Subject: Hand-pumped shop press for repair workshops

Hello,

We supply repair shops for farm, quarry and road machinery. They need a portable, hand-pumped hydraulic H-frame shop press for bearings, bushes and bent shafts. It often stands where there is neither mains power nor compressed air, in unheated, dusty sheds at 0 to 40 °C. We expect to sell 200 a year.

It must push with 600 kN on work near the middle of the opening, and more lightly elsewhere. One push should cover 100 mm. The operator should never need more than 450 N on the handle, and the load must hold for 30 minutes with nobody pumping.

Jobs are 150 to 900 mm tall and up to 900 mm wide, and shafts up to 180 mm across must be able to hang down through the table. A job may weigh 400 kg, so we want to move the push sideways over at least 650 mm rather than move the job. One person must be able to set up for a new height without a crane.

The press has to roll through doors 1.2 m wide and 2.7 m high, sometimes with a job on the table. It should weigh no more than 700 kg empty. Some customers will bolt it down with 1/2 in floor bolts. Their pressing tools fit a spigot 41 mm in diameter and 25 mm long, and their cranks and ratchets have a 3/4 in square drive. Their spare gauges and fittings have ISO 7-1 pipe threads.

Our works cost should be about 5,000 euros. We are a general machine builder with cutting, pressing, welding, machining and assembly shops. Nearby suppliers offer castings, forgings, mouldings, extrusions, sheet metal, springs, gears, heat treatment and coatings, and we buy standard parts from the trade.

Please send us your proposal.

Kind regards,
Purchasing

## Design

**What the jobs ask of the frame**

1. **Rating.** I size for 667 kN, a tenth above the request. "Near the middle" I take as up to 118 mm off centre. With the pins 590 mm either side, the nearer upright then carries (590 + 118)/1180 = 60%, or 400 kN.

2. **Move the cylinder, not the job.** A fixed cylinder is simpler, but 400 kg of work would have to be shifted under it. I hang the workhead between two head channels, 206 mm apart, and let it travel 724 mm.

3. **Stock channels for head and bed.** Both use the same 305 x 78 x 14 mm channel in S355, which serves the cost aim better than built-up girders. No common series lists exactly this size, so the nearest stock section must be checked before ordering. The head pair has a section modulus of 932,000 mm³. At mid-span, 667 kN x 1180/4 gives 197 kNm and 211 MPa. The bed's top flange is trimmed to 62 mm. With the load spread over 300 mm it sees about 205 MPa.

**600 kN from one pair of arms**

4. **Bore and pressure.** A 140 mm bore has 15,394 mm², so 434 bar gives the rating. At 700 bar a 110 mm bore would do, but the same 12.7 mm plunger would need about 535 N at the handle. At 434 bar the plunger takes 5.5 kN. With 60 mm between pivots and 993 mm to the handle's end, that is 332 N before friction.

5. **Barrel.** With 194 mm outside, the plain wall sees 43.4 x (97² + 70²)/(97² - 70²) = 138 MPa. It passes between the head channels with 6 mm a side. Cap and flange are welded right through, and the flange bears up against the head.

6. **Handle.** The pump's pivots are about 2 m up. A straight lever would end near 2.7 m. A bar bent twice keeps its end between about 1.1 and 2.0 m.

7. **Approach by screw.** A pump stroke moves the ram only 126.7 x 58/15,394 = 0.48 mm. An M52 x 5 screw inside the ram therefore closes the gap first, over 178 mm, turned by the lower handwheel. Its 41 x 25 mm nose takes the customers' tools. The nose sees 505 MPa, so the screw is 42CrMo4 hardened to 34 HRC.

8. **Reservoir round the ram.** One ductile iron casting holds 3.5 litres, guides the ram over 65 mm and carries the pump. A full stroke draws 1.75 litres. A wiper keeps dust out, and ISO VG 32 oil suits the cold sheds.

**Keeping the load, and letting it go**

9. **Valves.** A sprung ball holds the load between strokes. A second ball, clamped by the release rod, lets the oil back when the knob is turned. A relief poppet on a 2 mm seat opens at 455 bar, against 143 N of spring. Its screw lies in the pump's mounting face, so it cannot be reset in use.

10. **End of stroke.** The piston seal runs on plain bore for the 114 mm stroke. At about 116 mm it reaches two 1.2 mm bypass holes, and from 130 mm, with the seal past them, further pumping returns oil to the reservoir. A shoulder on the ram would stop it at 135 mm.

**A workhead that rolls, then locks**

11. **Rollers carry weight and clamping only.** Four flanged rollers run on the head with 2 mm of play a side. The upper handwheel is an M30 nut. Tightened, it draws the cylinder flange up to the head; slackened one turn, it lowers the workhead 3.5 mm. Pressing force never reaches the rollers.

**A table that moves, then stands on pins**

12. **Movable bed.** Jobs from 150 to 900 mm on a fixed table would need 750 mm of ram and screw travel, and I have 292. So the bed moves in steps of 101.6 mm, which the screw more than covers. Its channels lie outside the 206 mm uprights, which makes the gap 209.6 mm.

13. **Pins.** Full force takes six 25.4 mm pins, three a side. At the loaded side each pin end carries 400/6 = 67 kN and bears on a 12 mm flange with 219 MPa. Two pins alone would bear only a third of full force, and the relief valve would not guard them. One plate therefore joins the three pins of each side, so that none can be left out. It is pressed on the upper pin and loose on the other two, which can so find their holes. A flat on their necks keeps them from turning, and one safety clip on the middle pin holds all three. The plate fits between the bed's flanges: set a hole too high or too low, it stops at least 14 mm short, and the clip doesn't go in.

14. **Hoist.** The empty bed weighs 1,355 N, too much for one person. Both legs of one 5 mm rope wind onto a drum behind a 42 to 1 worm gear. A plain drum with a pawl costs less, but drops the bed if the pawl is missed. The worm's lead angle is atan(2.5/30) = 4.8°, so it holds by itself. One hole's pitch takes about 12 turns of a 3/4 in square drive.

**Rolling and standing**

15. **Base.** Two 914 mm angles and two box ties carry four swivel castors rated at 650 kg. Press and job may weigh 1,100 kg together, so on a level floor each castor carries about 275 kg. The angles have 14 mm holes for floor bolts; the four between the castors stay free.

**Making 200 a year**

- **Frame, bed and base:** sawn stock and laser-cut ribs, welded in fixtures. Ends stay square and seams open to the torch.
- **Cylinder:** turned parts, welded, then honed. The cap's skirt gives the hone room to run out.
- **Reservoir, pump body, yoke, wheels, clamp, drum and hoist frame:** sand castings, because patterns are affordable at this volume and dies are not. They need 2° of draft and 3 mm of stock on machined faces.
- **Ram, plunger and release rod:** turned and ground in 42CrMo4.
- **Worm and gear:** turned and hobbed, with run-out for the tools.
- **Handle and pressure tube:** bent, each to one radius.
- **Bought:** castors, needle bearings, seals, fittings, gauge, balls, clips and fasteners. Ports are parallel Rp threads for ISO 7-1 fittings.

**Assembly**

1. Weld and paint frame, bed and base.
2. Slide the bed up over the uprights, pin it, then bolt on the base.
3. Fit seals, spring, piston and ram in the reservoir. Squeeze the spring in a bench press until bumper, plate and circlip are on the ram, then add screw, wheel and clamp ring.
4. Add gasket and cylinder, now free of spring load.
5. Build the pump, set its relief valve on the bench, bolt it on and connect the tubes.
6. Lift the workhead into the head; add yoke, washer, locking wheel and gauge.
7. Fit handle, hoist, pulleys and rope; fill, bleed and test.

**Check against the brief**

- **600 kN:** missed with these uprights. The cylinder needs 390 bar for it. The doubtful place is the upright. At 667 kN its net section carries 400,000/3,096 = 129 MPa, but the pins pull about 20 mm inside its centroid. Taken by the upright alone, that offset would overstress the flange edges. Head, bed and base share the bending, and strain gauges on the first frame must show how much before the rating is stamped. Before that, each upright must get a stronger section centred on the pins, with room left for workhead, hoist and pulleys. That room is still to be worked out: closing the channel's open side would cut into the hoist's drum and, at the left end, into the cylinder flange.
- **100 mm push:** met, 114 mm.
- **450 N at the handle:** to be tested; 332 N plus an estimated 25 N for the seals.
- **30 minutes' hold:** to be tested.
- **0 to 40 °C and dust:** to be tested. VG 32 oil is about ten times thicker at 0 °C than at 40 °C, so suction and ram return must be timed cold, and the hold tried warm. The wiper guards the ram; the open screw and worm need regular cleaning.
- **Jobs 150 to 900 mm tall:** met. The retracted screw stands 110 to 1,024 mm above the bed with all six pins in.
- **Jobs 900 mm wide:** met, 1,118 mm between uprights and just over 1,000 between the rope's fittings.
- **180 mm shafts:** met, 209.6 mm, but only beside the bridge that ties the bed's channels near the middle.
- **650 mm sideways:** met, 724 mm. At the left end the nearer upright takes 84%, so the operator must keep the push there under 475 kN, or 308 bar; at the right end, with 77%, under 519 kN, or 337 bar. The relief valve doesn't guard these limits. To end them, uprights, pins and welds must be sized before release for 590 kN, which is 84% of the 700 kN that the relief valve allows at 455 bar.
- **One-person height change:** met; the crank takes 1,355 x 0.055/42 = 1.8 Nm, or about 5 Nm with the worm's friction. The hoist lifts the empty bed only.
- **Doors:** met, 2,420 mm high and at most about 1,035 mm deep with castors swung out.
- **700 kg:** to be checked. The press weighs 600 kg as drawn, and the stronger uprights and the guards may add no more than 100 kg.
- **Rolling with a 400 kg job:** met. Where one castor loses contact, two opposite ones can carry about 550 kg each. With an off-centre job and the wheels trailing 44 mm to one side, one can reach 550 x (1 + 44/395) = 611 kg. Castors for 400 kg would do on level floors only; these are rated at 650 kg.
- **Spigot, square drive and pipe threads:** met, with a 41 x 25 mm nose, a 19.2 mm square socket and Rp ports.
- **Floor bolts:** not met yet. The base stands 203 mm up on its castors, out of reach of common floor bolts, so four steel stands of that height must come in the box. Each needs a foot for a 1/2 in floor bolt and an M12 bolt to one of the base's free holes.
- **5,000 euros:** not costed; parts and shop hours must be priced before release. Stock channels, sand castings and bought castors serve it.

Trade-offs, and what must change:

- Pumping is slow, about 240 strokes for the full travel.
- The castors have no brakes, and the push on the handle can roll the press. At least two must be exchanged for braked ones before release.
- There is no guard, so eye protection is needed. Clear guards must hang before and behind the work, the front one between work and pump handle, their thickness proven by test. Their place is still to be worked out: a round job 900 mm across reaches 450 mm in front of the centre, while the handle hangs only 204 to 287 mm in front of it.
- The return spring stays loaded when the cylinder is off. Held by the clamp ring, it would fly out when someone opened the ring to reach the wheel. A circlip on the ram takes that load instead. The circlip, and the piston screwed into the ram, may come off only in a bench press, as either would let the spring go.

The model below has neither the stronger uprights nor the guards, and both hold up its release. The four floor stands and the braked castors are still to be drawn too.

design.py (build123d, millimetres) builds the pieces and their assembly, and ends with product, the parts list, where each made piece names the folder of its shop programs. Its other words: bodies: what moves as one, the first standing still; joins: how the copies of a body hold; joints: a tree, each at 0 in the pose drawn; stops: copies that meet at the end of a range; loops: pins that close a linkage; couples: gears, screws, belts and cables; springs: their two ends; cables: drawn only; order: each copy with the way it comes from, and how far; show: about six seconds of the product at work; bends: pressed aside as the other moves; carries: the load of its use; yearly: how many are made in a year; spec: the ratings, loads, sizes and flows of such a product; fills: oil, gas, sand, potting or vacuum in a vessel, not drawn. Part 1 of 3:

FILE: design.py
"""Portable hand-pumped H-frame shop press, 75 US tons."""
from math import acos, cos, degrees, pi, radians, sin, sqrt, tan

from build123d import *


FORCE, PRESSURE, RELIEF = 667000, 434, 455  # N with all six bed pins in; bar for that force; bar at which the relief valve opens
DRAFT, STOCK, PLAY = 2, 3, 0.06  # castings have draft and stock; play comes off each running shaft
POINT = 1 / tan(radians(59))  # height of a drill's point for each mm of radius
M4, M6, M8, M10, M12, M16, M30 = (4, 0.7), (6, 1), (8, 1.25), (10, 1.5), (12, 1.75), (16, 2), (30, 3.5)  # diameter, pitch
PIPE_1_8, PIPE_1_4, PIPE_3_8, PIPE_1_2 = (9.73, 0.907), (13.16, 1.337), (16.66, 1.337), (20.96, 1.814)

# Frame
OPENING = 1118
WALL = 12  # the channels' flanges are parallel, not tapered
POST_W, POST_FLANGE, POST_Z, POST_L = 206, 64, 208, 1977
POST_X = OPENING / 2 + POST_FLANGE
BEAM_H, BEAM_FLANGE, BEAM_T, BEAM_L = 305, 78, 14, 1256
HEAD_Z = POST_Z + POST_L - BEAM_H
PIN_X, PIN_Z, PIN_PITCH, PIN_COUNT, PIN_HOLE = 590, 332, 101.6, 12, 26
PIN_D, PIN_HEAD_D, PIN_HEAD, PIN_CENTRE = 25.4, 30, 34, 9
PIN_NECK, PIN_TIP, PIN_PLATE = 6.5, 4, (50, 6, 23)  # the plate's width, thickness and loose holes; circlips keep the pins in it
PIN_FLAT = 8  # from the pin's axis; keeps the loose pins from turning in the plate
PIN_L, PIN_CLIP_AT, PIN_CLIP_ANGLE, PIN_CLIP_OUT = 260, 242, 35, 90  # the bed lies between head and clip
WEB_HOLE_Y, WEB_HOLE_Z = 30, 1044

# Base
CASTOR_H, CASTOR_D, CASTOR_W, CASTOR_TRAIL, CASTOR_Y = 198, 152, 50, 44, 395
SHOE_W, SHOE_L, SHOE_H, SHOE_T, SHOE_DIP = 109, 150, 40, 5, 9
BASE_Z = CASTOR_H + SHOE_T
SHOE_X = POST_X - 2 * SHOE_T + SHOE_W / 2
ANGLE_LEG, ANGLE_T, ANGLE_L = 76, 8, 914
SIDE_LEG, SIDE_T = 38, 5
BASE_BOLT_Y, BASE_BOLT_Z, ANCHOR_Y = 57, 243, (135, 432)
TIE_W, TIE_H, TIE_T, TIE_Y = 80, 60, 4, 245
FOOT_STOP, TIE_PAD, TIE_STRIP = (190, 12, 12), (72, 60, 6), (44, 12, 6)
PADS = [(-245, -TIE_Y), (360, -TIE_Y), (-440, TIE_Y), (50, TIE_Y)]
STRIP_X = 335
CASTORS = [(-1, -1, -15), (1, -1, 55), (-1, 1, 40), (1, 1, 200)]  # side, end, way of the trail

# Bed
BED_GAP, BED_TOP_FLANGE = 209.6, 62
BED_W = BED_GAP + 2 * BEAM_T
PIN_PLAY = (PIN_HOLE - PIN_D) / 2
PINNED_Z = PIN_Z + 6 * PIN_PITCH - PIN_PLAY
BED_Z = PINNED_Z - PIN_PLAY - PIN_PITCH
RIB_T, RIB_PITCH, RIB_INSET = 10, 298, 2
BRIDGE_X = -70
PIN_SETS = {1: (1, 2, 3), 2: (4, 5, 6)}  # the pins on each plate; each pair across the bed bears a third of the full force
ROD_L, SPACER_D, SPACER_T, BED_PLAY = 280, 26.9, 2.6, 2
ROD_X = (OPENING - SPACER_D) / 2 - BED_PLAY

# Cylinder and ram; heights in the workhead count from the underside of the head channels
WORKHEAD_X = 118
BORE, BARREL_D, BARREL_Z, BARREL_L = 140, 194, -40, 214
STROKE, OVERRUN = 114, 21  # the seal meets the bypass only past the working stroke, and opens it 5 before the ram's stop
BYPASS_Z, BYPASS_R, BYPASS_D = 79, 83, 1.2
CAP_T, CAP_SKIRT, CAP_PORT_Z, CAP_PORT_R = 68, 20, 42, 50
BUTT_GROOVE, FLANGE_GROOVE = (24, 15), 16  # cap and flange are welded right through
CAP_Z = BARREL_Z + BARREL_L
FLANGE_D, FLANGE_T, FLANGE_BORE, FLANGE_CIRCLE, GASKET_T = 336, 30, BARREL_D + 0.2, 312, 1
FLANGE_COUNT, FLANGE_HOLE, FLANGE_COUNTERBORE = 12, 11, (17.5, 11)
PILOT_D, PILOT_H = 292, 5  # centres the reservoir, and so the ram's guide, on the bore
TANK_Z = -FLANGE_T - GASKET_T
TANK_H, TANK_WALL, TANK_FLOOR = 120, 24, 16
BOSS_D, BOSS_Z = 136, -148
SEAT_D, SEAT_Z, GUIDE_D, GUIDE_Z = 132, -99, 102, -59
PAD_W, PAD_H, PAD_Y = 146, 125, -172
LEAK_ANGLE, LEAK_Z = -45, -27
FILLER_Z, DRAIN_Y = -45, 120
RAM_D, RAM_L, RAM_Z = 80, 335, -215
RAM_STOP_D, RAM_BORE, RAM_NUT, RAM_GROOVE_D, RAM_COLLAR = 88, 54, 130, 70, 10
RAM_STOP = TANK_Z + GUIDE_Z + STROKE + OVERRUN - RAM_Z
PISTON_H, PISTON_SPIGOT, PISTON_THREAD = 50, 30, (56, 2)
PISTON_STEP = 10  # centres the return spring, clear of the honed bore
PISTON_Z = RAM_Z + RAM_L + PISTON_STEP
CUP_ID, CUP_H, CUP_GROOVE, CUP_Z, WEAR_T, WEAR_H, WEAR_Z = 120, 12, 12.5, 26, 1.5, 15, 5
WEAR_ID = BORE - PLAY - 2 * WEAR_T
ROD_SEAL, WIPER = (95, 10, BOSS_Z + 13), (90, 5, BOSS_Z + 3)  # diameter, height, foot of its groove
SPRING_D, SPRING_WIRE, SPRING_L = 128, 10.5, PISTON_Z - TANK_Z - SEAT_Z
BUMPER_D, BUMPER_T, BACKING_T = 142, 8, 3
RAM_RING, RAM_RING_T, RAM_RING_Z = (76.5, 2.65), 2.5, 22.5  # this circlip holds the return spring, so the clamp ring comes off unloaded
CLAMP_D, CLAMP_H, CLAMP_GAP, CLAMP_LIP, CLAMP_LEDGE = 131, 43, 1, 10, 6
LUG_D, LUG_L, LUG_Y, LUG_Z = 22, 18, 73, -20
WHEEL_R, WHEEL_RIM, WHEEL_Z = 124, 20, -256
HUB_D, HUB_NECK_D, HUB_NECK_Z, HUB_COLLAR_Z, HUB_TOP, HUB_BORE, DOG_Z = 86, 76, 13, 24, 40.5, 52.5, 32
SCREW_THREAD, SCREW_Z, SCREW_TRAVEL = (52, 5), -270, 178
SCREW_L = RAM_Z + RAM_L - PISTON_SPIGOT - SCREW_Z
NOSE_D, NOSE_L, KEYWAY_W, KEYWAY_R, DOG_D = 41, 25, 7.5, 21, 7
KEYWAY_END = WHEEL_Z + DOG_Z - SCREW_Z + SCREW_TRAVEL + DOG_D / 2

# Traverse
ROLLER_D, ROLLER_L, ROLLER_X = 40, 49, 69
ROLLER_RIM_D, ROLLER_RIM, ROLLER_BORE, ROLLER_SEAT, ROLLER_END, ROLLER_HEAD = 52, 5, 20.5, 42, 20, (22, 6)
BEARING_BORE, BEARING_D, BEARING_L, NEEDLE_D, NEEDLES = 20, 26, 30, 2, 26  # HK2030
YOKE_L, YOKE_W, YOKE_FOOT, YOKE_H, YOKE_TOP = 176, 191, -14, 30, 34
YOKE_Z = BEAM_H + ROLLER_D / 2
STUD_Z = CAP_Z + CAP_T
STUD_L, STUD_NECK_D, STUD_NECK, STUD_THREAD, STUD_BORE = 186, 22, 30, 46, 8
STUD_END_D, STUD_END = 20, 10
STUD_WASHER, STUD_GROOVE = 3, (21, 1.3)  # a washer under a DIN 471 circlip keeps the wheel on its thread
LOCK_Z = YOKE_Z + YOKE_TOP + 4
LOCK_R, LOCK_RIM, LOCK_RIM_Z, LOCK_HUB_D, LOCK_HUB_H, LOCK_SPOKE, LOCK_SPOKE_Z = 183, 22, 43, 72, 30, (24, 11), 9
GAUGE_D, GAUGE_Z, GAUGE_FACE = 96, 64, 14
TRAVERSE, END_STOP, END_STOP_Z = (-405, 319), (70, 40, 40), 110  # the barrel is stopped short of pulley and hoist
END_STOP_X = sqrt((BARREL_D / 2) ** 2 - (POST_W / 2 - END_STOP[0]) ** 2) + END_STOP[1] / 2

# Pump; its origin is on the mounting face, behind the valves
PUMP_AT = Vector(0, PAD_Y - GASKET_T, -102)
PUMP_T, PUMP_TOP, PUMP_FOOT, PUMP_KEEL = 20, 64, -56, -63
PLUNGER_Y, VALVE_Y, WEB_Y, NOSE_Y = -42, -72, -58, -101
TOWER_D, TOWER_H, WEB_H, VALVE_LEFT, VALVE_RIGHT = 42, 158, 100, -80, 42
PUMP_BOLTS = [(-55, -PUMP_T, -39), (55, -PUMP_T, -39), (55, -PUMP_T, 49), (-46, WEB_Y, 49)]
PUMP_BORE, PUMP_ROD, PASSAGE, BALL_D = 12.7, 11.1, 6, 9.5
WEEP_Z = 119
SUCTION_Z, RETURN_X, RELIEF_X = -28, -18, 18
OIL_WAYS = [(0, SUCTION_Z), (RETURN_X, 0), (RELIEF_X, 0)]
INLET_Z, OUTLET_Y, OUTLET_D, RELEASE_X, RELEASE_D, RELEASE_THREAD = -15, -57, 11.5, -13, 12.5, (14, 1.5)  # valve chambers
BALL_RISE = sqrt(BALL_D ** 2 - PASSAGE ** 2) / 2
INLET_BALL = INLET_Z - (PUMP_BORE - PASSAGE) / 2 * POINT + BALL_RISE
OUTLET_BALL = OUTLET_Y + (OUTLET_D - PASSAGE) / 2 * POINT - BALL_RISE
RELEASE_BALL = RELEASE_X + (RELEASE_D - PASSAGE) / 2 * POINT - BALL_RISE
INLET_LIFT, STOP_D, STOP_L, STOP_Y = 2, 4, 40, -7.5  # a pin across the bore keeps the inlet ball near its seat
STOP_Z = INLET_BALL + BALL_D / 2 + INLET_LIFT + STOP_D / 2
RELIEF_Y, RELIEF_SEAT, RELIEF_SPRING_D, RELIEF_WIRE, RELIEF_L, ADJUSTER_L = -56, 2, 11, 2, 36, 10
POPPET_TIP, POPPET_NOSE, POPPET_COLLAR, POPPET_STEM, POPPET_LIFT = 3, (5, 6), (11, 3), (6.5, 10), 2  # the ball tip seals however the poppet leans
POPPET_Y = RELIEF_Y - (RELEASE_D - RELIEF_SEAT) / 2 * POINT - (POPPET_TIP - sqrt(POPPET_TIP ** 2 - RELIEF_SEAT ** 2)) / 2
POPPET_BACK = POPPET_NOSE[1] + POPPET_COLLAR[1]
PLUG_L, CHECK_D, CHECK_WIRE = 10, 8, 0.7
CHECK_Y = OUTLET_BALL - sqrt(BALL_D ** 2 - (CHECK_D - 2 * CHECK_WIRE) ** 2) / 2
CHECK_L = CHECK_Y - NOSE_Y - PLUG_L
GLAND_THREAD, GLAND_L, GLAND_AF, GLAND_HEAD, GLAND_BORE = (24, 1.5), 27, 32, 8, 11.2
PACKING_D, PACKING_L, RING_D, RING_T, SQUEEZE, TOP_GLAND_IN, SIDE_GLAND_IN = 22.25, 9, 21, 3, 0.7, 16, 24
GLAND_NOSE, BOX_PLAIN = 6, 3  # the nut's plain nose keeps the packing beyond the thread
BOX_L = PACKING_L + RING_T
RELEASE_FROM = VALVE_LEFT + SIDE_GLAND_IN + BOX_L
EYE_Z = TOWER_H - TOP_GLAND_IN + GLAND_L + GLAND_HEAD
EYE_W, EYE_H, LINK_W, LINK_L, LINK_T = 22, 28, 25, 136, 12
LINK_SLOT_X, LINK_SLOT_DEPTH, PLUNGER_L, PLUNGER_END = -38, 32, 157, 14
PUMP_STROKE, HANDLE_UP = 58, 60.3  # mm and degrees until the plunger's head meets the neck ring
PLUNGER_HEAD = PLUNGER_L - GLAND_HEAD - GLAND_L - BOX_L - PUMP_STROKE
LEVER, LEVER_ANGLE = 60, 17
PIVOT_B = Vector(0, PLUNGER_Y, EYE_Z + EYE_H)
PIVOT_A = PIVOT_B + Vector(-LEVER, 0, 0).rotate(Axis.Y, LEVER_ANGLE)
PIVOT_C = PIVOT_A - Vector(0, 0, LINK_L)
PIVOT_D, PIVOT_GRIP, PIVOT_SPAN, PIVOT_L, CLIP_GROOVE = 10, 38, 40, 48, (8, 1.1)
FORK_H, FORK_W, FORK_SLOT, FORK_L = 34, 32, 12.5, 84
SOCKET_D, SOCKET_FROM, SOCKET_L, SOCKET_DEPTH, SOCKET_SCREW = 50, 90, 170, 65, 148
HANDLE_D, HANDLE_R, HANDLE_TURN = 22, 120, 5  # turned out just far enough for the hand to pass the bed
HANDLE_LEGS = [(172, 0), (642, 76), (280, 17)]  # length from corner to corner, degrees below the socket's axis
HANDLE_PATH = [sum((Vector(l, 0, 0).rotate(Axis.Y, a) for l, a in HANDLE_LEGS[:k]), Vector()) for k in range(4)]
STEM_L, STEM_TIP_D, STEM_TIP, STEM_THREAD = 136, 8, 6.5, 14
KNOB_R, KNOB_T, KNOB_HUB_D, KNOB_HUB, KNOB_SCREW = 52, 10, 28, 28, 19
STEM_X = RELEASE_BALL - BALL_D / 2
RELEASE_LIFT = STEM_X - STEM_TIP - STEM_THREAD - RELEASE_FROM  # until the rod's thread meets the neck ring

# Tubes
TUBE_D, TUBE_T, TUBE_R, TUBE_X, TUBE_SEAT = 12, 3, 30, 197, 28
TUBE_PATH = [PUMP_AT + (VALVE_RIGHT + TUBE_SEAT, VALVE_Y, 0), PUMP_AT + (105, VALVE_Y, 0), PUMP_AT + (TUBE_X, -15, 0), Vector(TUBE_X, 0, -12),
             Vector(TUBE_X, 0, CAP_Z + CAP_PORT_Z), Vector(BARREL_D / 2 + TUBE_SEAT, 0, CAP_Z + CAP_PORT_Z)]
LEAK_D, LEAK_SEAT = 6.35, 12
LEAK_WAY = Vector(1, 0, 0).rotate(Axis.Z, LEAK_ANGLE)
LEAK_FROM, LEAK_TO = PUMP_AT + (TOWER_D / 2 + 0.5, PLUNGER_Y, WEEP_Z), LEAK_WAY * (FLANGE_D / 2) + (0, 0, TANK_Z + LEAK_Z)
LEAK_PATH = [LEAK_FROM + (LEAK_SEAT, 0, 0), LEAK_FROM + (62, 0, 0), LEAK_TO + LEAK_WAY * 47, LEAK_TO + LEAK_WAY * LEAK_SEAT]

# Hoist; its origin is on the drum's axis, at the web of the right upright
HOIST_Z, HOIST_BOLT = 1676.5, 107.5
HOIST_L, HOIST_H, HOIST_W, HOIST_BAR, HOIST_BACK, CHEEK_W = 121, 256, 40, 13, 10, 88
MODULE, TEETH, GEAR_W, GEAR_X, GEAR_BORE, BACKLASH = 2.5, 42, 22, -96.5, 38, 0.4
WORM_D, WORM_L, WORM_HUB_D, WORM_HUB = 30, 49.6, 23, 12  # WORM_D is the pitch diameter
LEAD = pi * MODULE
WORM_Z = (MODULE * TEETH + WORM_D) / 2
WINDOW_W, WINDOW_H, WINDOW_R, WINDOW_X = 50, 46, 6.5, -75
HOIST_FACES = [(-HOIST_BACK, -1, -90, 90), (HOIST_BAR - HOIST_L, 1, -68, 51.5)]  # milled beside drum and gear: place, way, from, to
DRUM_D, DRUM_CORE, DRUM_CHEEK, DRUM_W, DRUM_HUB_D, DRUM_HUB = 156, 105, 5, 50, 48, 15
DRUM_L = GEAR_W + DRUM_HUB + 2 * DRUM_CHEEK + DRUM_W
DRUM_MID = DRUM_L - DRUM_CHEEK - DRUM_W / 2
KEY_W, KEY_H, KEY_L, KEY_SEAT, KEY_WAY = 10, 8, 18, 5, 3.3  # DIN 6885
AXLE_D, AXLE_END_D, AXLE_L, AXLE_STEP = 22, 18, 128, 107
SHAFT_D, SHAFT_L, SHAFT_Y = 16, 140, -95
DRIVE_D, DRIVE_L, DRIVE_NECK_D, DRIVE_NECK, DRIVE_Y, DRIVE_PIN = 42, 68, 30, 30, -62, 16
DRIVE_SQUARE, DRIVE_DEPTH = 19.2, 22  # takes a 3/4 in square drive
CROSS_PIN = 5
PULLEY_X, PULLEY_Z = 538, 2082
PULLEY_Y, PULLEY_D, PULLEY_ROOT, PULLEY_W, PULLEY_BORE, SLEEVE_D, SLEEVE_T = 76, 108, 95, 18, 16.2, 21.3, 2.3
ROPE_D = 5
ROPE_HOLE, ROPE_HOLE_Y = 8, 24
ROPE_Y, ROPE_R = (DRUM_CORE + ROPE_D) / 2, (PULLEY_ROOT + ROPE_D) / 2
FRONT_SLEEVE, REAR_SLEEVE = (POST_W / 2 + s * PULLEY_Y - PULLEY_W / 2 - 0.5 for s in (1, -1))

X, Y, Z = Vector(1, 0, 0), Vector(0, 1, 0), Vector(0, 0, 1)
UP, DOWN = (Align.CENTER, Align.CENTER, Align.MIN), (Align.CENTER, Align.CENTER, Align.MAX)
SIDES = (-1, 1)


def hole(at, along, d, depth, tap=None, tap_depth=None, ream=False):
    return {"at": Vector(at), "along": along, "d": d, "depth": depth, "tap": tap, "tap_depth": tap_depth, "ream": ream}


# Holes, in each piece's own coordinates
POST_HOLES = [hole((PIN_Z - POST_Z + k * PIN_PITCH, s * POST_W / 2, POST_X - PIN_X), -s * Y, PIN_HOLE, WALL + 2) for s in SIDES for k in range(PIN_COUNT)]
POST_HOLES += [hole((BASE_BOLT_Z - POST_Z, s * BASE_BOLT_Y, WALL), -Z, 13.5, WALL + 2) for s in SIDES]
LEFT_HOLES = POST_HOLES + [hole((WEB_HOLE_Z - POST_Z, s * WEB_HOLE_Y, WALL), -Z, 13.5, WALL + 2) for s in SIDES]
RIGHT_HOLES = POST_HOLES + [hole((HOIST_Z - POST_Z + s * HOIST_BOLT, 0, WALL), -Z, 11, WALL + 2) for s in SIDES]
HEAD_HOLES = [hole((s * PULLEY_X, PULLEY_Z - HEAD_Z - BEAM_H / 2, 0), Z, 16.5, BEAM_T + 2) for s in SIDES]
BED_HOLES = [hole((s * PIN_X, k * PIN_PITCH, BEAM_T), -Z, PIN_HOLE, BEAM_T + 2) for s in SIDES for k in (-1, 0, 1)]
BED_HOLES += [hole((s * ROD_X, k * PIN_PITCH, BEAM_T), -Z, 21, BEAM_T + 2) for s in SIDES for k in SIDES]
ANGLE_HOLES = [hole((s * y, 45, 0), Z, 14, ANGLE_T + 2) for s in SIDES for y in ANCHOR_Y]
ANGLE_HOLES += [hole((s * BASE_BOLT_Y, 0, BASE_BOLT_Z - BASE_Z), Y, 13.5, ANGLE_T + 2) for s in SIDES]
PIN_HOLES = [hole((PIN_D / 2, 0, PIN_CLIP_AT), -X, 4.5, PIN_D + 2)]
BYPASS_HOLES = [hole((BYPASS_R, 0, 0), Z, 8, BYPASS_Z), hole((BARREL_D / 2, 0, BYPASS_Z), -X, 8.6, 19, PIPE_1_8, 9)]
BYPASS_HOLES += [hole((BYPASS_R - 3, 2 * s, BYPASS_Z), -X, BYPASS_D, 12) for s in SIDES]  # too fine to nibble the seal, and honed over
FLANGE_SCREWS = [p.position for p in PolarLocations(FLANGE_CIRCLE / 2, FLANGE_COUNT)]
CAP_STUD = [hole((0, 0, CAP_T), -Z, STUD_END_D, STUD_END + 1), hole((0, 0, CAP_T), -Z, STUD_BORE, CAP_T - CAP_SKIRT + 2)]
CAP_PORT = [hole((BARREL_D / 2, 0, CAP_PORT_Z), -X, 15, 19, PIPE_3_8, 15), hole((BARREL_D / 2, 0, CAP_PORT_Z), -X, PASSAGE, BARREL_D / 2 - CAP_PORT_R + 3),
            hole((CAP_PORT_R, 0, CAP_SKIRT), Z, PASSAGE + 1, CAP_PORT_Z - CAP_SKIRT + 1)]
GAUGE_PORT = [hole((0, 0, STUD_L), -Z, 11.5, 20, PIPE_1_4, 16)]
TANK_RIM = [hole(p, -Z, 8.5, 21, M10, 18) for p in FLANGE_SCREWS]
TANK_PAD = [hole((x, PAD_Y, PUMP_AT.Z - TANK_Z + z), Y, 10.2, 23, M12, 19) for x, _, z in PUMP_BOLTS]
TANK_PAD += [hole((x, PAD_Y, PUMP_AT.Z - TANK_Z + z), Y, 8, 38) for x, z in OIL_WAYS]
TANK_PORTS = [hole(LEAK_TO - (0, 0, TANK_Z), -LEAK_WAY, 8.6, 29, PIPE_1_8, 9), hole((0, FLANGE_D / 2, FILLER_Z), -Y, 18.75, 30, PIPE_1_2, 19),
              hole((0, DRAIN_Y, -TANK_H), Z, 8.6, 20, PIPE_1_8, 9)]
PUMP_BACK = [hole((x, 0, z), -Y, 13, 2 - y) for x, y, z in PUMP_BOLTS]
PUMP_BACK += [hole((0, 0, SUCTION_Z), -Y, 8, 3 - PLUNGER_Y), hole((RETURN_X, 0, 0), -Y, 7, -VALVE_Y)]
PUMP_PIVOT = [hole((PIVOT_C.X, -PUMP_T, PIVOT_C.Z), -Y, PIVOT_D, PIVOT_GRIP + 3, ream=True)]
# Each valve seat is reamed from its chamber's side; the narrow land that the ball coins in it is not drawn
PUMP_TOWER = [hole((0, PLUNGER_Y, TOWER_H), -Z, PUMP_BORE, TOWER_H - INLET_Z, ream=True), hole((0, PLUNGER_Y, INLET_Z), -Z, PASSAGE, INLET_Z - SUCTION_Z, ream=True)]
PUMP_PORTS = [hole((0, NOSE_Y, 0), Y, 15, 17, PIPE_3_8, 14), hole((0, NOSE_Y, 0), Y, OUTLET_D, OUTLET_Y - NOSE_Y), hole((0, NOSE_Y, 0), Y, PASSAGE, PLUNGER_Y - NOSE_Y, ream=True),
              hole((VALVE_RIGHT, VALVE_Y, 0), -X, 15, 19, PIPE_3_8, 15), hole((VALVE_RIGHT, VALVE_Y, 0), -X, PASSAGE, VALVE_RIGHT),
              hole(LEAK_FROM - PUMP_AT, -X, 8.6, 11, PIPE_1_8, 9), hole(LEAK_FROM - PUMP_AT, -X, 3, 19)]
PUMP_RELEASE = [hole((RELEASE_FROM, VALVE_Y, 0), X, RELEASE_D, RELEASE_X - RELEASE_FROM, RELEASE_THREAD, 21), hole((RELEASE_X, VALVE_Y, 0), X, PASSAGE, -RELEASE_X, ream=True)]
PUMP_RELIEF = [hole((RELIEF_X, 0, 0), -Y, RELEASE_D, -RELIEF_Y, RELEASE_THREAD, 21), hole((RELIEF_X, RELIEF_Y, 0), -Y, RELIEF_SEAT, RELIEF_Y - VALVE_Y, ream=True)]
PUMP_STOP = [hole((0, 0, STOP_Z), -Y, 8.6, 11, PIPE_1_8, 9), hole((0, 0, STOP_Z), -Y, STOP_D + 0.1, -PLUNGER_Y)]
GLAND_BOXES = [(Vector(0, PLUNGER_Y, TOWER_H), Z, TOP_GLAND_IN), (Vector(VALVE_LEFT, VALVE_Y, 0), -X, SIDE_GLAND_IN)]  # mouth, way out, gland's depth
PLUNGER_HOLES = [hole((0, 0, -PLUNGER_L), Z, 3.3, 12, M4, 10)]
EYE_HOLES = [hole((0, EYE_H, LINK_T), -Z, PIVOT_D, LINK_T + 3, ream=True), hole((0, 0, LINK_T / 2), Y, 6.8, 19, M8, 16.5)]
LINK_HOLES = [hole((0, y, LINK_T), -Z, PIVOT_D, LINK_T + 3, ream=True) for y in (0, LINK_L)]
FORK_HOLES = [hole((x, -PIVOT_GRIP / 2, 0), Y, PIVOT_D, PIVOT_GRIP + 3, ream=True) for x in (0, LEVER)]
SOCKET_HOLES = [hole((SOCKET_L, 0, 0), -X, 22.25, SOCKET_DEPTH), hole((SOCKET_SCREW, 0, SOCKET_D / 2), -Z, 8.5, 22, M10, 19)]
HANDLE_TOP = Z.rotate(Axis.X, HANDLE_TURN)
HANDLE_HOLES = [hole(X * (SOCKET_SCREW - SOCKET_L + SOCKET_DEPTH) + HANDLE_TOP * HANDLE_D / 2, -HANDLE_TOP, 7, 3)]  # for the set screw's dog
KNOB_HOLES = [hole((0, 0, 0), Z, GLAND_BORE, KNOB_HUB + 3, ream=True), hole((KNOB_HUB_D / 2, 0, KNOB_SCREW), -X, 5, 13, M6, 11)]
CLAMP_HOLES = [hole((CLAMP_GAP, s * LUG_Y, LUG_Z), X, 9, LUG_L) for s in SIDES]
DOG_HOLES = [hole((0, HUB_D / 2, DOG_Z), -Y, 8.5, 25, M10, 21)]
YOKE_HOLES = [hole((k * ROLLER_X, s * YOKE_W / 2, 0), -s * Y, 14, 27, M16, 23) for s in SIDES for k in SIDES]
HOIST_HOLES = [hole((0, 0, s * HOIST_BOLT), -X, 8.5, 24, M10, 21) for s in SIDES]
HOIST_BORES = [hole((0, 0, 0), -X, AXLE_D, HOIST_BACK + 5, ream=True), hole((0, 0, 0), -X, AXLE_END_D, HOIST_L + 4, ream=True),
               hole((GEAR_X, -CHEEK_W / 2, WORM_Z), Y, SHAFT_D, CHEEK_W + 4, ream=True)]
ROPE_HOLES = [hole((DRUM_CORE / 2, ROPE_HOLE_Y, DRUM_MID), -X, ROPE_HOLE, DRUM_CORE), hole((0, DRUM_CORE / 2, DRUM_MID), -Y, 6.8, 32, M8, 29.5)]
WORM_PIN_Y = (WORM_HUB - WORM_L) / 2
WORM_HOLES = [hole((WORM_HUB_D / 2, 0, WORM_PIN_Y), -X, CROSS_PIN, WORM_HUB_D + 2)]
SHAFT_HOLES = [hole((SHAFT_D / 2, 0, y - SHAFT_Y), -X, CROSS_PIN, SHAFT_D + 2) for y in (WORM_PIN_Y, DRIVE_Y - DRIVE_PIN)]
DRIVE_HOLES = [hole((DRIVE_NECK_D / 2, 0, DRIVE_PIN), -X, CROSS_PIN, DRIVE_NECK_D + 2)]
DRIVE_BORES = [hole((0, 0, DRIVE_L), -Z, 19.5, DRIVE_DEPTH + 6), hole((0, 0, DRIVE_L), -Z, SHAFT_D, DRIVE_L + 3, ream=True)]


# Features, added to the part that is being built
def drill(holes):
    for h in holes:
        with Locations(Plane(h["at"], z_dir=h["along"]).location):
            Cylinder(h["d"] / 2, h["depth"], align=UP, mode=Mode.SUBTRACT)
            with Locations((0, 0, h["depth"])):
                Cone(h["d"] / 2, 0, h["d"] / 2 * POINT, align=UP, mode=Mode.SUBTRACT)
            if h["tap"]:
                Cylinder(h["tap"][0] / 2, h["tap_depth"], align=UP, mode=Mode.SUBTRACT)


def rounds(z, *steps, mode=Mode.ADD):
    """Steps of (diameter, length) from z upward."""
    for d, length in steps:
        with Locations((0, 0, z)):
            Cylinder(d / 2, length, align=UP, mode=mode)
        z += length


def rims(part, *circles):
    """The round edges about Z at (diameter, height)."""
    return [e for e in part.edges().filter_by(GeomType.CIRCLE) for d, z in circles if abs(2 * e.radius - d) < 0.01 and (e.arc_center - Z * z).length < 0.01]


def hexagon(af, z, height, flat=False):
    """A hexagon with its corners turned off at 30 degrees; if flat, only on top."""
    corner = af / sqrt(3)
    bevel = (corner - af / 2) * tan(radians(30))
    with BuildPart() as head:
        with BuildSketch(Plane.XZ):
            Polygon((0, z), (af / 2, z), (corner, z if flat else z + bevel), (corner, z + height - bevel), (af / 2, z + height), (0, z + height), align=None)
        revolve()
        with BuildSketch(Plane.XY.offset(z)):
            RegularPolygon(af / 2 - 0.005, 6, major_radius=False)
        extrude(amount=height, mode=Mode.INTERSECT)
    return head.part


def hand_rim(radius, d, z):
    with BuildPart() as rim:
        with BuildSketch(Plane.XZ):
            with Locations(Location((radius, z), 180)):
                Circle(d / 2)
        revolve()
    return rim.part


def channel(width, flange, wall, start, length):
    with BuildPart() as bar:
        with BuildSketch(Plane.YZ.offset(start)):
            Rectangle(width, flange, align=(Align.CENTER, Align.MIN))
            with Locations((0, wall)):
                Rectangle(width - 2 * wall, flange, align=(Align.CENTER, Align.MIN), mode=Mode.SUBTRACT)
        extrude(amount=length)
    return bar.part


def place(at, z_dir=Z, x_dir=None):
    return Plane(at, x_dir=x_dir, z_dir=z_dir).location


# Frame, base and bed
def make_upright(holes):
    with BuildPart() as upright:
        add(channel(POST_W, POST_FLANGE, WALL, 0, POST_L))
        drill(holes)
    return upright.part


def make_head_channel():
    with BuildPart() as head:
        add(channel(BEAM_H, BEAM_FLANGE, BEAM_T, -BEAM_L / 2, BEAM_L))
        drill(HEAD_HOLES)
    return head.part


def make_flat(size):
    with BuildPart() as flat:
        Box(*size)
    return flat.part


def make_angle(leg, wall, holes=()):
    with BuildPart() as angle:
        with BuildSketch(Plane.YZ):
            Rectangle(leg, wall, align=Align.MIN)
            Rectangle(wall, leg, align=Align.MIN)
        extrude(amount=ANGLE_L / 2, both=True)
        drill(holes)
    return angle.part


def make_cross_tie():
    with BuildPart() as tie:
        with BuildSketch(Plane.YZ):
            RectangleRounded(TIE_W, TIE_H, 2 * TIE_T)
            RectangleRounded(TIE_W - 2 * TIE_T, TIE_H - 2 * TIE_T, TIE_T, mode=Mode.SUBTRACT)
        extrude(amount=POST_X, both=True)
    return tie.part


SHOE_LIP = [(SHOE_L / 2, 0), (28, 0), (14, -SHOE_DIP), (-14, -SHOE_DIP), (-28, 0), (-SHOE_L / 2, 0)]
SHOE_R = 14


def make_castor_shoe():
    with BuildPart() as shoe:
        with BuildSketch(Plane.XZ):
            with Locations((0, SHOE_H)):
                RectangleRounded(SHOE_W, 2 * SHOE_H, 2 * SHOE_T)
                RectangleRounded(SHOE_W - 2 * SHOE_T, 2 * (SHOE_H - SHOE_T), SHOE_T, mode=Mode.SUBTRACT)
        extrude(amount=SHOE_L / 2, both=True)
        with BuildSketch(Plane.YZ) as lips:
            Polygon((-SHOE_L / 2, 0), (SHOE_L / 2, 0), *[(y, SHOE_H + z) for y, z in SHOE_LIP], align=None)
            fillet(lips.vertices().filter_by(lambda v: v.Y > 1), SHOE_R)
        extrude(amount=SHOE_W, both=True, mode=Mode.INTERSECT)
    return shoe.part


def make_bed_channel():
    with BuildPart() as bed:
        add(channel(BEAM_H, BEAM_FLANGE, BEAM_T, -BEAM_L / 2, BEAM_L))
        with Locations((0, BEAM_H / 2, BED_TOP_FLANGE)):  # the top flange is trimmed
            Box(BEAM_L, 4 * BEAM_T, BEAM_FLANGE, align=UP, mode=Mode.SUBTRACT)
        drill(BED_HOLES)
    return bed.part


def make_bed_rib():
    half = BEAM_H / 2 - BEAM_T - 0.3
    with BuildPart() as rib:
        with BuildSketch():
            Polygon((0, -half), (BEAM_FLANGE - BEAM_T - RIB_INSET, -half), (BED_TOP_FLANGE - BEAM_T - RIB_INSET, half), (0, half), align=None)
        extrude(amount=RIB_T)
    return rib.part


def make_bed_bridge():
    return channel(BEAM_H, BEAM_FLANGE, BEAM_T, -BED_GAP / 2, BED_GAP)


def make_tube(d, wall, length):
    """Spacers, sleeves, washers, packings and the envelopes of coil springs."""
    with BuildPart() as tube:
        rounds(0, (d, length))
        Hole(d / 2 - wall)
    return tube.part


def make_bed_pin():
    end = -PIN_HEAD - PIN_NECK - STUD_GROOVE[1] - PIN_TIP
    with BuildPart() as pin:
        rounds(end, (STUD_NECK_D, PIN_TIP), STUD_GROOVE, (STUD_NECK_D, PIN_NECK), (PIN_HEAD_D, PIN_HEAD), (PIN_D, PIN_L))
        chamfer(rims(pin, (STUD_NECK_D, end), (PIN_D, PIN_L)), 2)
        with Locations((0, 0, end)):
            Cone(PIN_CENTRE / 2, 0, PIN_CENTRE / 2, align=UP, mode=Mode.SUBTRACT)
        with Locations((PIN_FLAT, 0, end)):
            Box(PIN_HEAD_D, PIN_HEAD_D, -PIN_HEAD - end, align=(Align.MIN, Align.CENTER, Align.MIN), mode=Mode.SUBTRACT)
        drill(PIN_HOLES)  # for the spring clip
    return pin.part


def make_pin_plate():
    width, thick, d = PIN_PLATE
    with BuildPart() as plate:
        with BuildSketch():
            SlotCenterToCenter(2 * PIN_PITCH, width)
            with Locations([(k * PIN_PITCH, 0) for k in (-1, 0)]):
                Circle(d / 2, mode=Mode.SUBTRACT)
            with Locations((PIN_PITCH, 0)):
                Circle(STUD_NECK_D / 2 - 0.015, mode=Mode.SUBTRACT)  # press fit on the upper pin
            with Locations([Pos(k * PIN_PITCH, 0, 0) * Rot(0, 0, 90 + PIN_CLIP_ANGLE) * Pos(PIN_FLAT + 0.2, 0, 0) for k in (-1, 0)]):
                Rectangle(4, 17, align=(Align.MIN, Align.CENTER))  # the loose holes' flats
        extrude(amount=thick / 2, both=True)
    return plate.part


# Cylinder and ram
def make_cylinder_barrel():
    width, height = BUTT_GROOVE
    with BuildPart() as barrel:
        rounds(0, (BARREL_D, BARREL_L - height))
        with Locations((0, 0, BARREL_L - height)):
            Cone(BARREL_D / 2, BARREL_D / 2 - width, height, align=UP)
        Hole(BORE / 2)
        Cone(BORE / 2 + 3, BORE / 2, 8, align=UP, mode=Mode.SUBTRACT)  # leads the seal in
        drill(BYPASS_HOLES)
    return barrel.part


def make_cylinder_cap():
    width, height = BUTT_GROOVE
    with BuildPart() as cap:
        Cone(BARREL_D / 2 - width, BARREL_D / 2, height, align=UP)
        rounds(height, (BARREL_D, CAP_T - height))
        chamfer(rims(cap, (BARREL_D, CAP_T)), 1.5)
        rounds(0, (BORE + 2, CAP_SKIRT), mode=Mode.SUBTRACT)  # the hone runs out into the skirt
        chamfer(rims(cap, (BORE + 2, CAP_SKIRT)), 4)
        drill(CAP_STUD + CAP_PORT)
    return cap.part


def make_cylinder_flange():
    with BuildPart() as flange:
        rounds(-FLANGE_T - PILOT_H, (PILOT_D - PLAY, PILOT_H), (FLANGE_D, FLANGE_T))
        Hole(FLANGE_BORE / 2)
        chamfer(rims(flange, (FLANGE_BORE, 0), (FLANGE_BORE, -FLANGE_T - PILOT_H)), FLANGE_GROOVE)
        with Locations(FLANGE_SCREWS):
            CounterBoreHole(FLANGE_HOLE / 2, FLANGE_COUNTERBORE[0] / 2, FLANGE_COUNTERBORE[1])
    return flange.part


def make_reservoir_gasket():
    with BuildPart() as gasket:
        rounds(0, (FLANGE_D, GASKET_T))
        Hole(PILOT_D / 2 + 0.5)
        with Locations(FLANGE_SCREWS):
            Hole(FLANGE_HOLE / 2)
    return gasket.part


def reservoir_core(stock=0):
    inner, floor, lean = FLANGE_D / 2 - TANK_WALL, TANK_FLOOR - TANK_H, tan(radians(DRAFT))
    guide = [(0, GUIDE_Z + stock), (GUIDE_D / 2 + stock / 2, GUIDE_Z + stock), (GUIDE_D / 2 + stock, SEAT_Z + stock)]
    with BuildPart() as core:
        with BuildSketch(Plane.XZ) as room:
            Polygon((0, 30), *guide, (SEAT_D / 2, SEAT_Z + stock), (SEAT_D / 2 + 1, floor), (inner + floor * lean, floor), (inner + stock * lean, stock), (inner - 3, 30), align=None)
            for side, r in ((0, 3), (-1, 6)):
                fillet(room.vertices().group_by(Axis.Y)[0].sort_by(Axis.X)[side], r)
        revolve()
    return core.part


def reservoir_pattern(stock=0):
    r, lean = FLANGE_D / 2, tan(radians(DRAFT))
    with BuildPart() as tank:
        with BuildSketch(Plane.XY.offset(stock)):  # the pump's pad
            with Locations((0, PAD_Y - 5.5)):
                Rectangle(PAD_W, 50, align=(Align.CENTER, Align.MIN))
        extrude(amount=-PAD_H - stock, taper=1.5)
        with BuildSketch(Plane.XZ) as outside:
            Polygon((0, stock), (0, BOSS_Z - stock), (BOSS_D / 2, BOSS_Z - stock), (BOSS_D / 2 + 1, -TANK_H), (r - TANK_H * lean, -TANK_H), (r + stock * lean, stock), align=None)
            corners = outside.vertices().filter_by(lambda v: abs(v.Y + TANK_H) < 0.01).sort_by(Axis.X)
            fillet(corners[1], 12)
            fillet(outside.vertices().sort_by_distance(corners[0])[0], 5)
        revolve()
        fillet(tank.edges().sort_by_distance((0, PAD_Y + 50, -TANK_H))[0], 3)
    return tank.part


def make_reservoir():
    with BuildPart() as tank:
        add(reservoir_pattern())
        add(reservoir_core(), mode=Mode.SUBTRACT)
        split(bisect_by=Plane((0, PAD_Y, 0), z_dir=Y))
        Hole(RAM_D / 2)
        rounds(-PILOT_H, (PILOT_D, PILOT_H), mode=Mode.SUBTRACT)
        for d, h, z in (ROD_SEAL, WIPER):
            rounds(z, (d, h + 1), mode=Mode.SUBTRACT)
        drill(TANK_RIM + TANK_PAD + TANK_PORTS)
    return tank.part


def make_piston():
    d, crown, groove = BORE - 0.4, BORE - 2, WEAR_H + 0.2  # only the wear ring touches the bore; oil passes the crown freely
    with BuildPart() as piston:
        rounds(-PISTON_STEP - PISTON_SPIGOT, (PISTON_THREAD[0], PISTON_SPIGOT - 5), (PISTON_THREAD[0] - 3, 5), (GUIDE_D, PISTON_STEP),
               (d, WEAR_Z), (WEAR_ID, groove), (d, CUP_Z - WEAR_Z - groove), (CUP_ID, CUP_GROOVE), (crown, PISTON_H - CUP_Z - CUP_GROOVE))
        chamfer(rims(piston, (PISTON_THREAD[0], -PISTON_STEP - PISTON_SPIGOT), (GUIDE_D, -PISTON_STEP), (d, 0), (crown, PISTON_H)), 1.5)
    return piston.part


def make_ram(stock=0):
    d = RAM_D - 0.1 + 2 * stock
    with BuildPart() as ram:
        rounds(0, (d, RAM_COLLAR), (RAM_GROOVE_D, CLAMP_LIP + 0.2), (d, RAM_RING_Z - RAM_COLLAR - CLAMP_LIP - 0.2), RAM_RING,
               (d, RAM_STOP - RAM_RING_Z - RAM_RING[1]), (RAM_STOP_D, RAM_L - RAM_STOP))
        chamfer(rims(ram, (d, 0)), 1.5 + stock)
        chamfer(rims(ram, (RAM_STOP_D, RAM_L)), 1.5)
        rounds(0, (SCREW_THREAD[0], RAM_NUT), (RAM_BORE, RAM_L - RAM_NUT), mode=Mode.SUBTRACT)
        rounds(RAM_L - PISTON_SPIGOT - 5, (PISTON_THREAD[0], PISTON_SPIGOT + 5), mode=Mode.SUBTRACT)
    return ram.part


def make_ram_screw():
    d = SCREW_THREAD[0]
    with BuildPart() as screw:
        rounds(0, (NOSE_D, NOSE_L), (d, SCREW_L - 2 * NOSE_L), (NOSE_D, NOSE_L))  # the lower spigot bears on the work or its tooling
        chamfer(rims(screw, (d, NOSE_L), (d, SCREW_L - NOSE_L)), 3.5)
        chamfer(rims(screw, (NOSE_D, 0), (NOSE_D, SCREW_L)), 1)
        with BuildSketch(Plane.XZ.offset(-KEYWAY_R)):
            SlotOverall(2 * KEYWAY_END, KEYWAY_W, rotation=90)
        extrude(amount=-d, mode=Mode.SUBTRACT)
    return screw.part


def clamp_casting(stock=0):
    with BuildPart() as clamp:
        rounds(-CLAMP_H - stock, (CLAMP_D, CLAMP_H + 2 * stock))
        with BuildSketch(Plane.YZ.offset(-CLAMP_GAP)):
            with Locations((0, LUG_Z)):
                SlotCenterToCenter(2 * LUG_Y, LUG_D + 1)
        extrude(amount=LUG_L + CLAMP_GAP, taper=DRAFT)
    return clamp.part


def make_clamp_half():
    with BuildPart() as clamp:
        add(clamp_casting())
        split(bisect_by=Plane.YZ.offset(CLAMP_GAP))
        # the ledge carries the wheel loosely; the lip grips the ram's groove
        rounds(-CLAMP_H, (HUB_NECK_D + 1, CLAMP_LEDGE), (HUB_D + 0.5, CLAMP_H - CLAMP_LEDGE - CLAMP_LIP), (RAM_GROOVE_D, CLAMP_LIP), mode=Mode.SUBTRACT)
        drill(CLAMP_HOLES)
    return clamp.part


def screw_wheel_casting():
    with BuildPart() as wheel:
        add(hand_rim(WHEEL_R, WHEEL_RIM, 0))
        with PolarLocations(0, 4, 45):
            Cylinder(8, WHEEL_R, rotation=(0, 90, 0), align=UP)
        with BuildSketch():
            Circle(HUB_D / 2 + 6)
        extrude(amount=WHEEL_RIM / 2, both=True, taper=DRAFT)
    return wheel.part


def make_screw_wheel():
    with BuildPart() as wheel:
        add(screw_wheel_casting())
        rounds(0, (HUB_D, HUB_NECK_Z), (HUB_NECK_D, HUB_COLLAR_Z - HUB_NECK_Z), (HUB_D, HUB_TOP - HUB_COLLAR_Z))
        Hole(HUB_BORE / 2)
        drill(DOG_HOLES)
    return wheel.part


# Traverse
def yoke_casting(stock=0):
    with BuildPart() as yoke:
        with BuildSketch(Plane.XY.offset(YOKE_FOOT)):
            Rectangle(YOKE_L, YOKE_W + 8)
            with GridLocations(YOKE_L, 1, 2, 1):
                RectangleRounded(YOKE_L - 84, YOKE_W - 68, 20, mode=Mode.SUBTRACT)
        extrude(amount=YOKE_H, taper=DRAFT)
        with Locations((0, 0, YOKE_FOOT + YOKE_H)):
            rise = YOKE_TOP - YOKE_FOOT - YOKE_H + stock
            Cone(39, 39 - rise / 2, rise, align=UP)
        fillet(rims(yoke, (78, YOKE_FOOT + YOKE_H)), 3)
    return yoke.part


def make_yoke():
    with BuildPart() as yoke:
        add(yoke_casting())
        Box(2 * YOKE_L, YOKE_W, 4 * YOKE_TOP, mode=Mode.INTERSECT)
        Hole(M30[0] / 2 + 0.5)
        drill(YOKE_HOLES)
    return yoke.part


def make_roller():
    with BuildPart() as roller:
        rounds(0, (ROLLER_RIM_D, ROLLER_RIM), (ROLLER_D, ROLLER_L - ROLLER_RIM))
        chamfer(rims(roller, (ROLLER_D, ROLLER_L), (ROLLER_RIM_D, ROLLER_RIM)), 1)
        Hole(ROLLER_BORE / 2)
        rounds(0, (BEARING_D - 0.03, ROLLER_SEAT), mode=Mode.SUBTRACT)  # press fit
    return roller.part


def make_roller_bolt(stock=0):
    af, height = ROLLER_HEAD
    with BuildPart() as bolt:
        rounds(-ROLLER_END, (M16[0], ROLLER_END - 4), (M16[0] - 3, 4), (BEARING_BORE - 0.01 + 2 * stock, ROLLER_L + 1))
        chamfer(rims(bolt, (M16[0], -ROLLER_END)), 1.5)
        add(hexagon(af, ROLLER_L + 1, height, flat=True))
    return bolt.part


def make_lock_stud():
    with BuildPart() as stud:
        rounds(-STUD_END, (STUD_END_D - 0.2, STUD_END), (M30[0], STUD_L - STUD_NECK), (STUD_NECK_D, STUD_WASHER), STUD_GROOVE,
               (STUD_NECK_D, STUD_NECK - STUD_WASHER - STUD_GROOVE[1]))
        chamfer(rims(stud, (STUD_END_D - 0.2, -STUD_END), (M30[0], STUD_L - STUD_NECK)), 2)
        Hole(STUD_BORE / 2)  # leads the pressure to the gauge
        drill(GAUGE_PORT)
    return stud.part


def lock_wheel_casting(stock=0):
    with BuildPart() as wheel:
        add(hand_rim(LOCK_R, LOCK_RIM, LOCK_RIM_Z))
        with Locations((0, 0, -stock)):
            Cone(LOCK_HUB_D / 2 - 1.5, LOCK_HUB_D / 2, LOCK_HUB_H + stock, align=UP)
        for angle in range(30, 360, 60):
            spoke = Vector(LOCK_R, 0, LOCK_RIM_Z - LOCK_SPOKE_Z).rotate(Axis.Z, angle)
            with BuildSketch(Plane(Z * LOCK_SPOKE_Z + spoke * 0.15, Z.cross(spoke), spoke)):
                SlotOverall(*LOCK_SPOKE)
            extrude(amount=0.85 * spoke.length)
            fillet(wheel.edges(Select.NEW).filter_by(lambda e: e.center().length < LOCK_HUB_D), 3)
    return wheel.part


def make_lock_wheel():
    with BuildPart() as wheel:
        add(lock_wheel_casting())
        Hole(M30[0] / 2)
    return wheel.part


# Pump
def pump_outline():
    with BuildSketch() as outline:
        Polygon((-PAD_W / 2, PUMP_FOOT), (0, PUMP_KEEL), (PAD_W / 2, PUMP_FOOT), (PAD_W / 2, PUMP_TOP), (-PAD_W / 2, PUMP_TOP), align=None)
        fillet(outline.vertices(), 14)
    return outline.sketch


def pump_casting(stock=0):
    """Parted on the front of the flange; tower and valve boss run back to it with draft."""
    parting, lean, tower = Plane.XZ.offset(PUMP_T), tan(radians(DRAFT)), -PLUNGER_Y - PUMP_T
    rough = lean if stock else 0

    def arch(plane, r, height):
        with BuildSketch(plane) as section:
            with BuildLine():
                ThreePointArc((r, height + r * lean), (0, height + r), (-r, height + r * lean))
                Polyline((-r, height + r * lean), (-r - height * lean, 0), (r + height * lean, 0), (r, height + r * lean))
            make_face()
        return section.sketch

    with BuildPart() as body:
        with BuildSketch(parting):
            add(pump_outline())
        extrude(amount=-PUMP_T - stock, taper=DRAFT)
        with BuildSketch(parting):  # the web that carries the link
            with Locations((-PAD_W / 2, -10)):
                RectangleRounded(PAD_W / 2, WEB_H + 10, 8, align=Align.MIN)
        extrude(amount=-WEB_Y - PUMP_T, taper=DRAFT)
        loft([arch(Plane((0, -PUMP_T, z), -X, Z + Y * tilt), r, h) for z, r, h, tilt in
              ((PUMP_FOOT + 2, 7, 6, lean), (SUCTION_Z - 6, TOWER_D / 2, tower, 0), (TOWER_H + 2 * stock, TOWER_D / 2, tower, -rough))], ruled=True)
        loft([arch(Plane((x, -PUMP_T, 0), Z, X + Y * tilt), r, -VALVE_Y - PUMP_T) for x, r, tilt in
              ((VALVE_LEFT - 2 * stock, 20, rough), (VALVE_LEFT + 8, 20, 0), (-12, 28, 0), (12, 28, 0), (VALVE_RIGHT - 6, 21, 0), (VALVE_RIGHT + 2 * stock, 21, -rough))], ruled=True)
        fillet(body.edges(Select.NEW).filter_by(lambda e: e.center().Z > 15 and abs(e.center().X) < 22 and e.center().Y < -PUMP_T - 1), 2)
        with Locations(place((0, NOSE_Y, 0), Y)):  # the plug's boss
            Cone(14, 21, 18, align=UP)
    return body.part


def make_pump_body():
    with BuildPart() as body:
        add(pump_casting())
        for mouth, out, depth in GLAND_BOXES:
            with Locations(place(mouth, -out)):
                rounds(0, (GLAND_THREAD[0], depth - BOX_PLAIN), (PACKING_D, BOX_PLAIN + BOX_L), mode=Mode.SUBTRACT)
        with BuildSketch(Plane.YZ.offset(LINK_SLOT_X)):
            with Locations((PLUNGER_Y, WEB_H)):
                SlotOverall(2 * LINK_SLOT_DEPTH, FORK_SLOT, rotation=90)
        extrude(amount=VALVE_LEFT, mode=Mode.SUBTRACT)
        drill(PUMP_BACK + PUMP_PIVOT + PUMP_TOWER + PUMP_PORTS + PUMP_RELEASE + PUMP_RELIEF + PUMP_STOP)
    return body.part


def make_pump_gasket():
    with BuildPart() as gasket:
        with BuildSketch():
            add(pump_outline())
            with Locations([(x, z) for x, _, z in PUMP_BOLTS]):
                Circle(6.5, mode=Mode.SUBTRACT)
            with Locations(OIL_WAYS):
                Circle(4.5, mode=Mode.SUBTRACT)
        extrude(amount=GASKET_T)
    return gasket.part


def make_plunger(stock=0):
    with BuildPart() as plunger:
        rounds(-PLUNGER_L, (PUMP_BORE - PLAY, PLUNGER_HEAD), (PUMP_ROD + 2 * stock, PLUNGER_L - PLUNGER_HEAD), (6.2, 2.5), (M8[0], PLUNGER_END - 2.5))
        chamfer(rims(plunger, (PUMP_BORE - PLAY, -PLUNGER_L), (M8[0], PLUNGER_END)), 0.8)
        drill(PLUNGER_HOLES)
    return plunger.part


def make_plunger_eye():
    with BuildPart() as eye:
        with BuildSketch():
            Rectangle(EYE_W, EYE_H, align=(Align.CENTER, Align.MIN))
            with Locations((0, EYE_H)):
                Circle(EYE_W / 2)
        extrude(amount=LINK_T)
        drill(EYE_HOLES)
    return eye.part

def make_gland_nut():
    with BuildPart() as gland:
        with BuildSketch(Plane.XY.offset(GLAND_L)):
            RegularPolygon(GLAND_AF / 2, 6, major_radius=False, rotation=30)
            Circle(GLAND_AF / 2 + 2, mode=Mode.INTERSECT)
        extrude(amount=GLAND_HEAD)
        rounds(0, (GLAND_THREAD[0] - 2, GLAND_NOSE + 1), (GLAND_THREAD[0], GLAND_L - GLAND_NOSE - 4), (GLAND_THREAD[0] - 2.4, 3))
        with Locations((0, 0, GLAND_NOSE)):
            Cone(GLAND_THREAD[0] / 2 - 1, GLAND_THREAD[0] / 2, 1, align=UP)
        Hole(GLAND_BORE / 2)
    return gland.part


def make_neck_ring():
    return make_tube(RING_D, (RING_D - GLAND_BORE) / 2, RING_T)


def make_relief_poppet():
    d, length = POPPET_NOSE
    cone = (d / tan(radians(30)) - POPPET_TIP) / 2
    with BuildPart() as poppet:
        with BuildSketch(Plane.XZ) as tip:
            Polygon((0, -POPPET_TIP / 2), (d / 2, cone), (-d / 2, cone), align=None)
            fillet(tip.vertices().sort_by(Axis.Y)[0], POPPET_TIP / 2)
            split(bisect_by=Plane.YZ)
        revolve()
        rounds(cone, (d, length - cone), POPPET_COLLAR, POPPET_STEM)
    return poppet.part


def make_link():
    with BuildPart() as link:
        with BuildSketch():
            SlotCenterPoint((0, LINK_L / 2), (0, LINK_L), LINK_W)
        extrude(amount=LINK_T)
        drill(LINK_HOLES)
    return link.part


def make_pivot_pin():
    d, end = PIVOT_D - PLAY, (PIVOT_L - PIVOT_SPAN) / 2 - CLIP_GROOVE[1]
    with BuildPart() as pin:
        rounds(-PIVOT_L / 2, (d, end), CLIP_GROOVE, (d, PIVOT_SPAN), CLIP_GROOVE, (d, end))  # grooves for DIN 6799 clips
        chamfer(rims(pin, (d, PIVOT_L / 2), (d, -PIVOT_L / 2)), 0.5)
    return pin.part


def socket_casting():
    r = SOCKET_D / 2
    with BuildPart() as socket:
        with BuildSketch(Plane.XZ):
            with Locations((-FORK_H / 2, 0)):
                RectangleRounded(SOCKET_FROM + FORK_H, FORK_H, 5, align=(Align.MIN, Align.CENTER))
        extrude(amount=FORK_W / 2, both=True, taper=DRAFT)
        with BuildSketch(Plane.XZ):
            with Locations((0, 0), (LEVER, 0)):
                Circle(15)
        extrude(amount=PIVOT_GRIP / 2, both=True, taper=DRAFT)
        with BuildSketch() as barrel:
            bead = [(SOCKET_L - 1, r + 3), (SOCKET_L - 8, r + 3), (SOCKET_L - 12, r)]
            Polygon((SOCKET_FROM - 4.5, 0), (SOCKET_L, 0), *bead, (SOCKET_FROM + 4, r), (SOCKET_FROM - 4, r - 10), align=None)
            fillet(barrel.vertices().filter_by(lambda v: v.Y >= r), 3)
        revolve(axis=Axis.X)
    return socket.part


def make_handle_socket():
    with BuildPart() as socket:
        add(socket_casting())
        with BuildSketch():
            SlotOverall(2 * FORK_L, FORK_SLOT)
        extrude(amount=FORK_H, both=True, mode=Mode.SUBTRACT)
        drill(FORK_HOLES + SOCKET_HOLES)
    return socket.part


def make_bent(path, radius, d, wall=None, holes=()):
    """The handle and the tubes."""
    with BuildPart() as bent:
        with BuildLine():
            FilletPolyline(*path, radius=radius)
        with BuildSketch(Plane(path[0], z_dir=path[1] - path[0])):
            Circle(d / 2)
            if wall:
                Circle(d / 2 - wall, mode=Mode.SUBTRACT)
        sweep()
        drill(holes)
    return bent.part
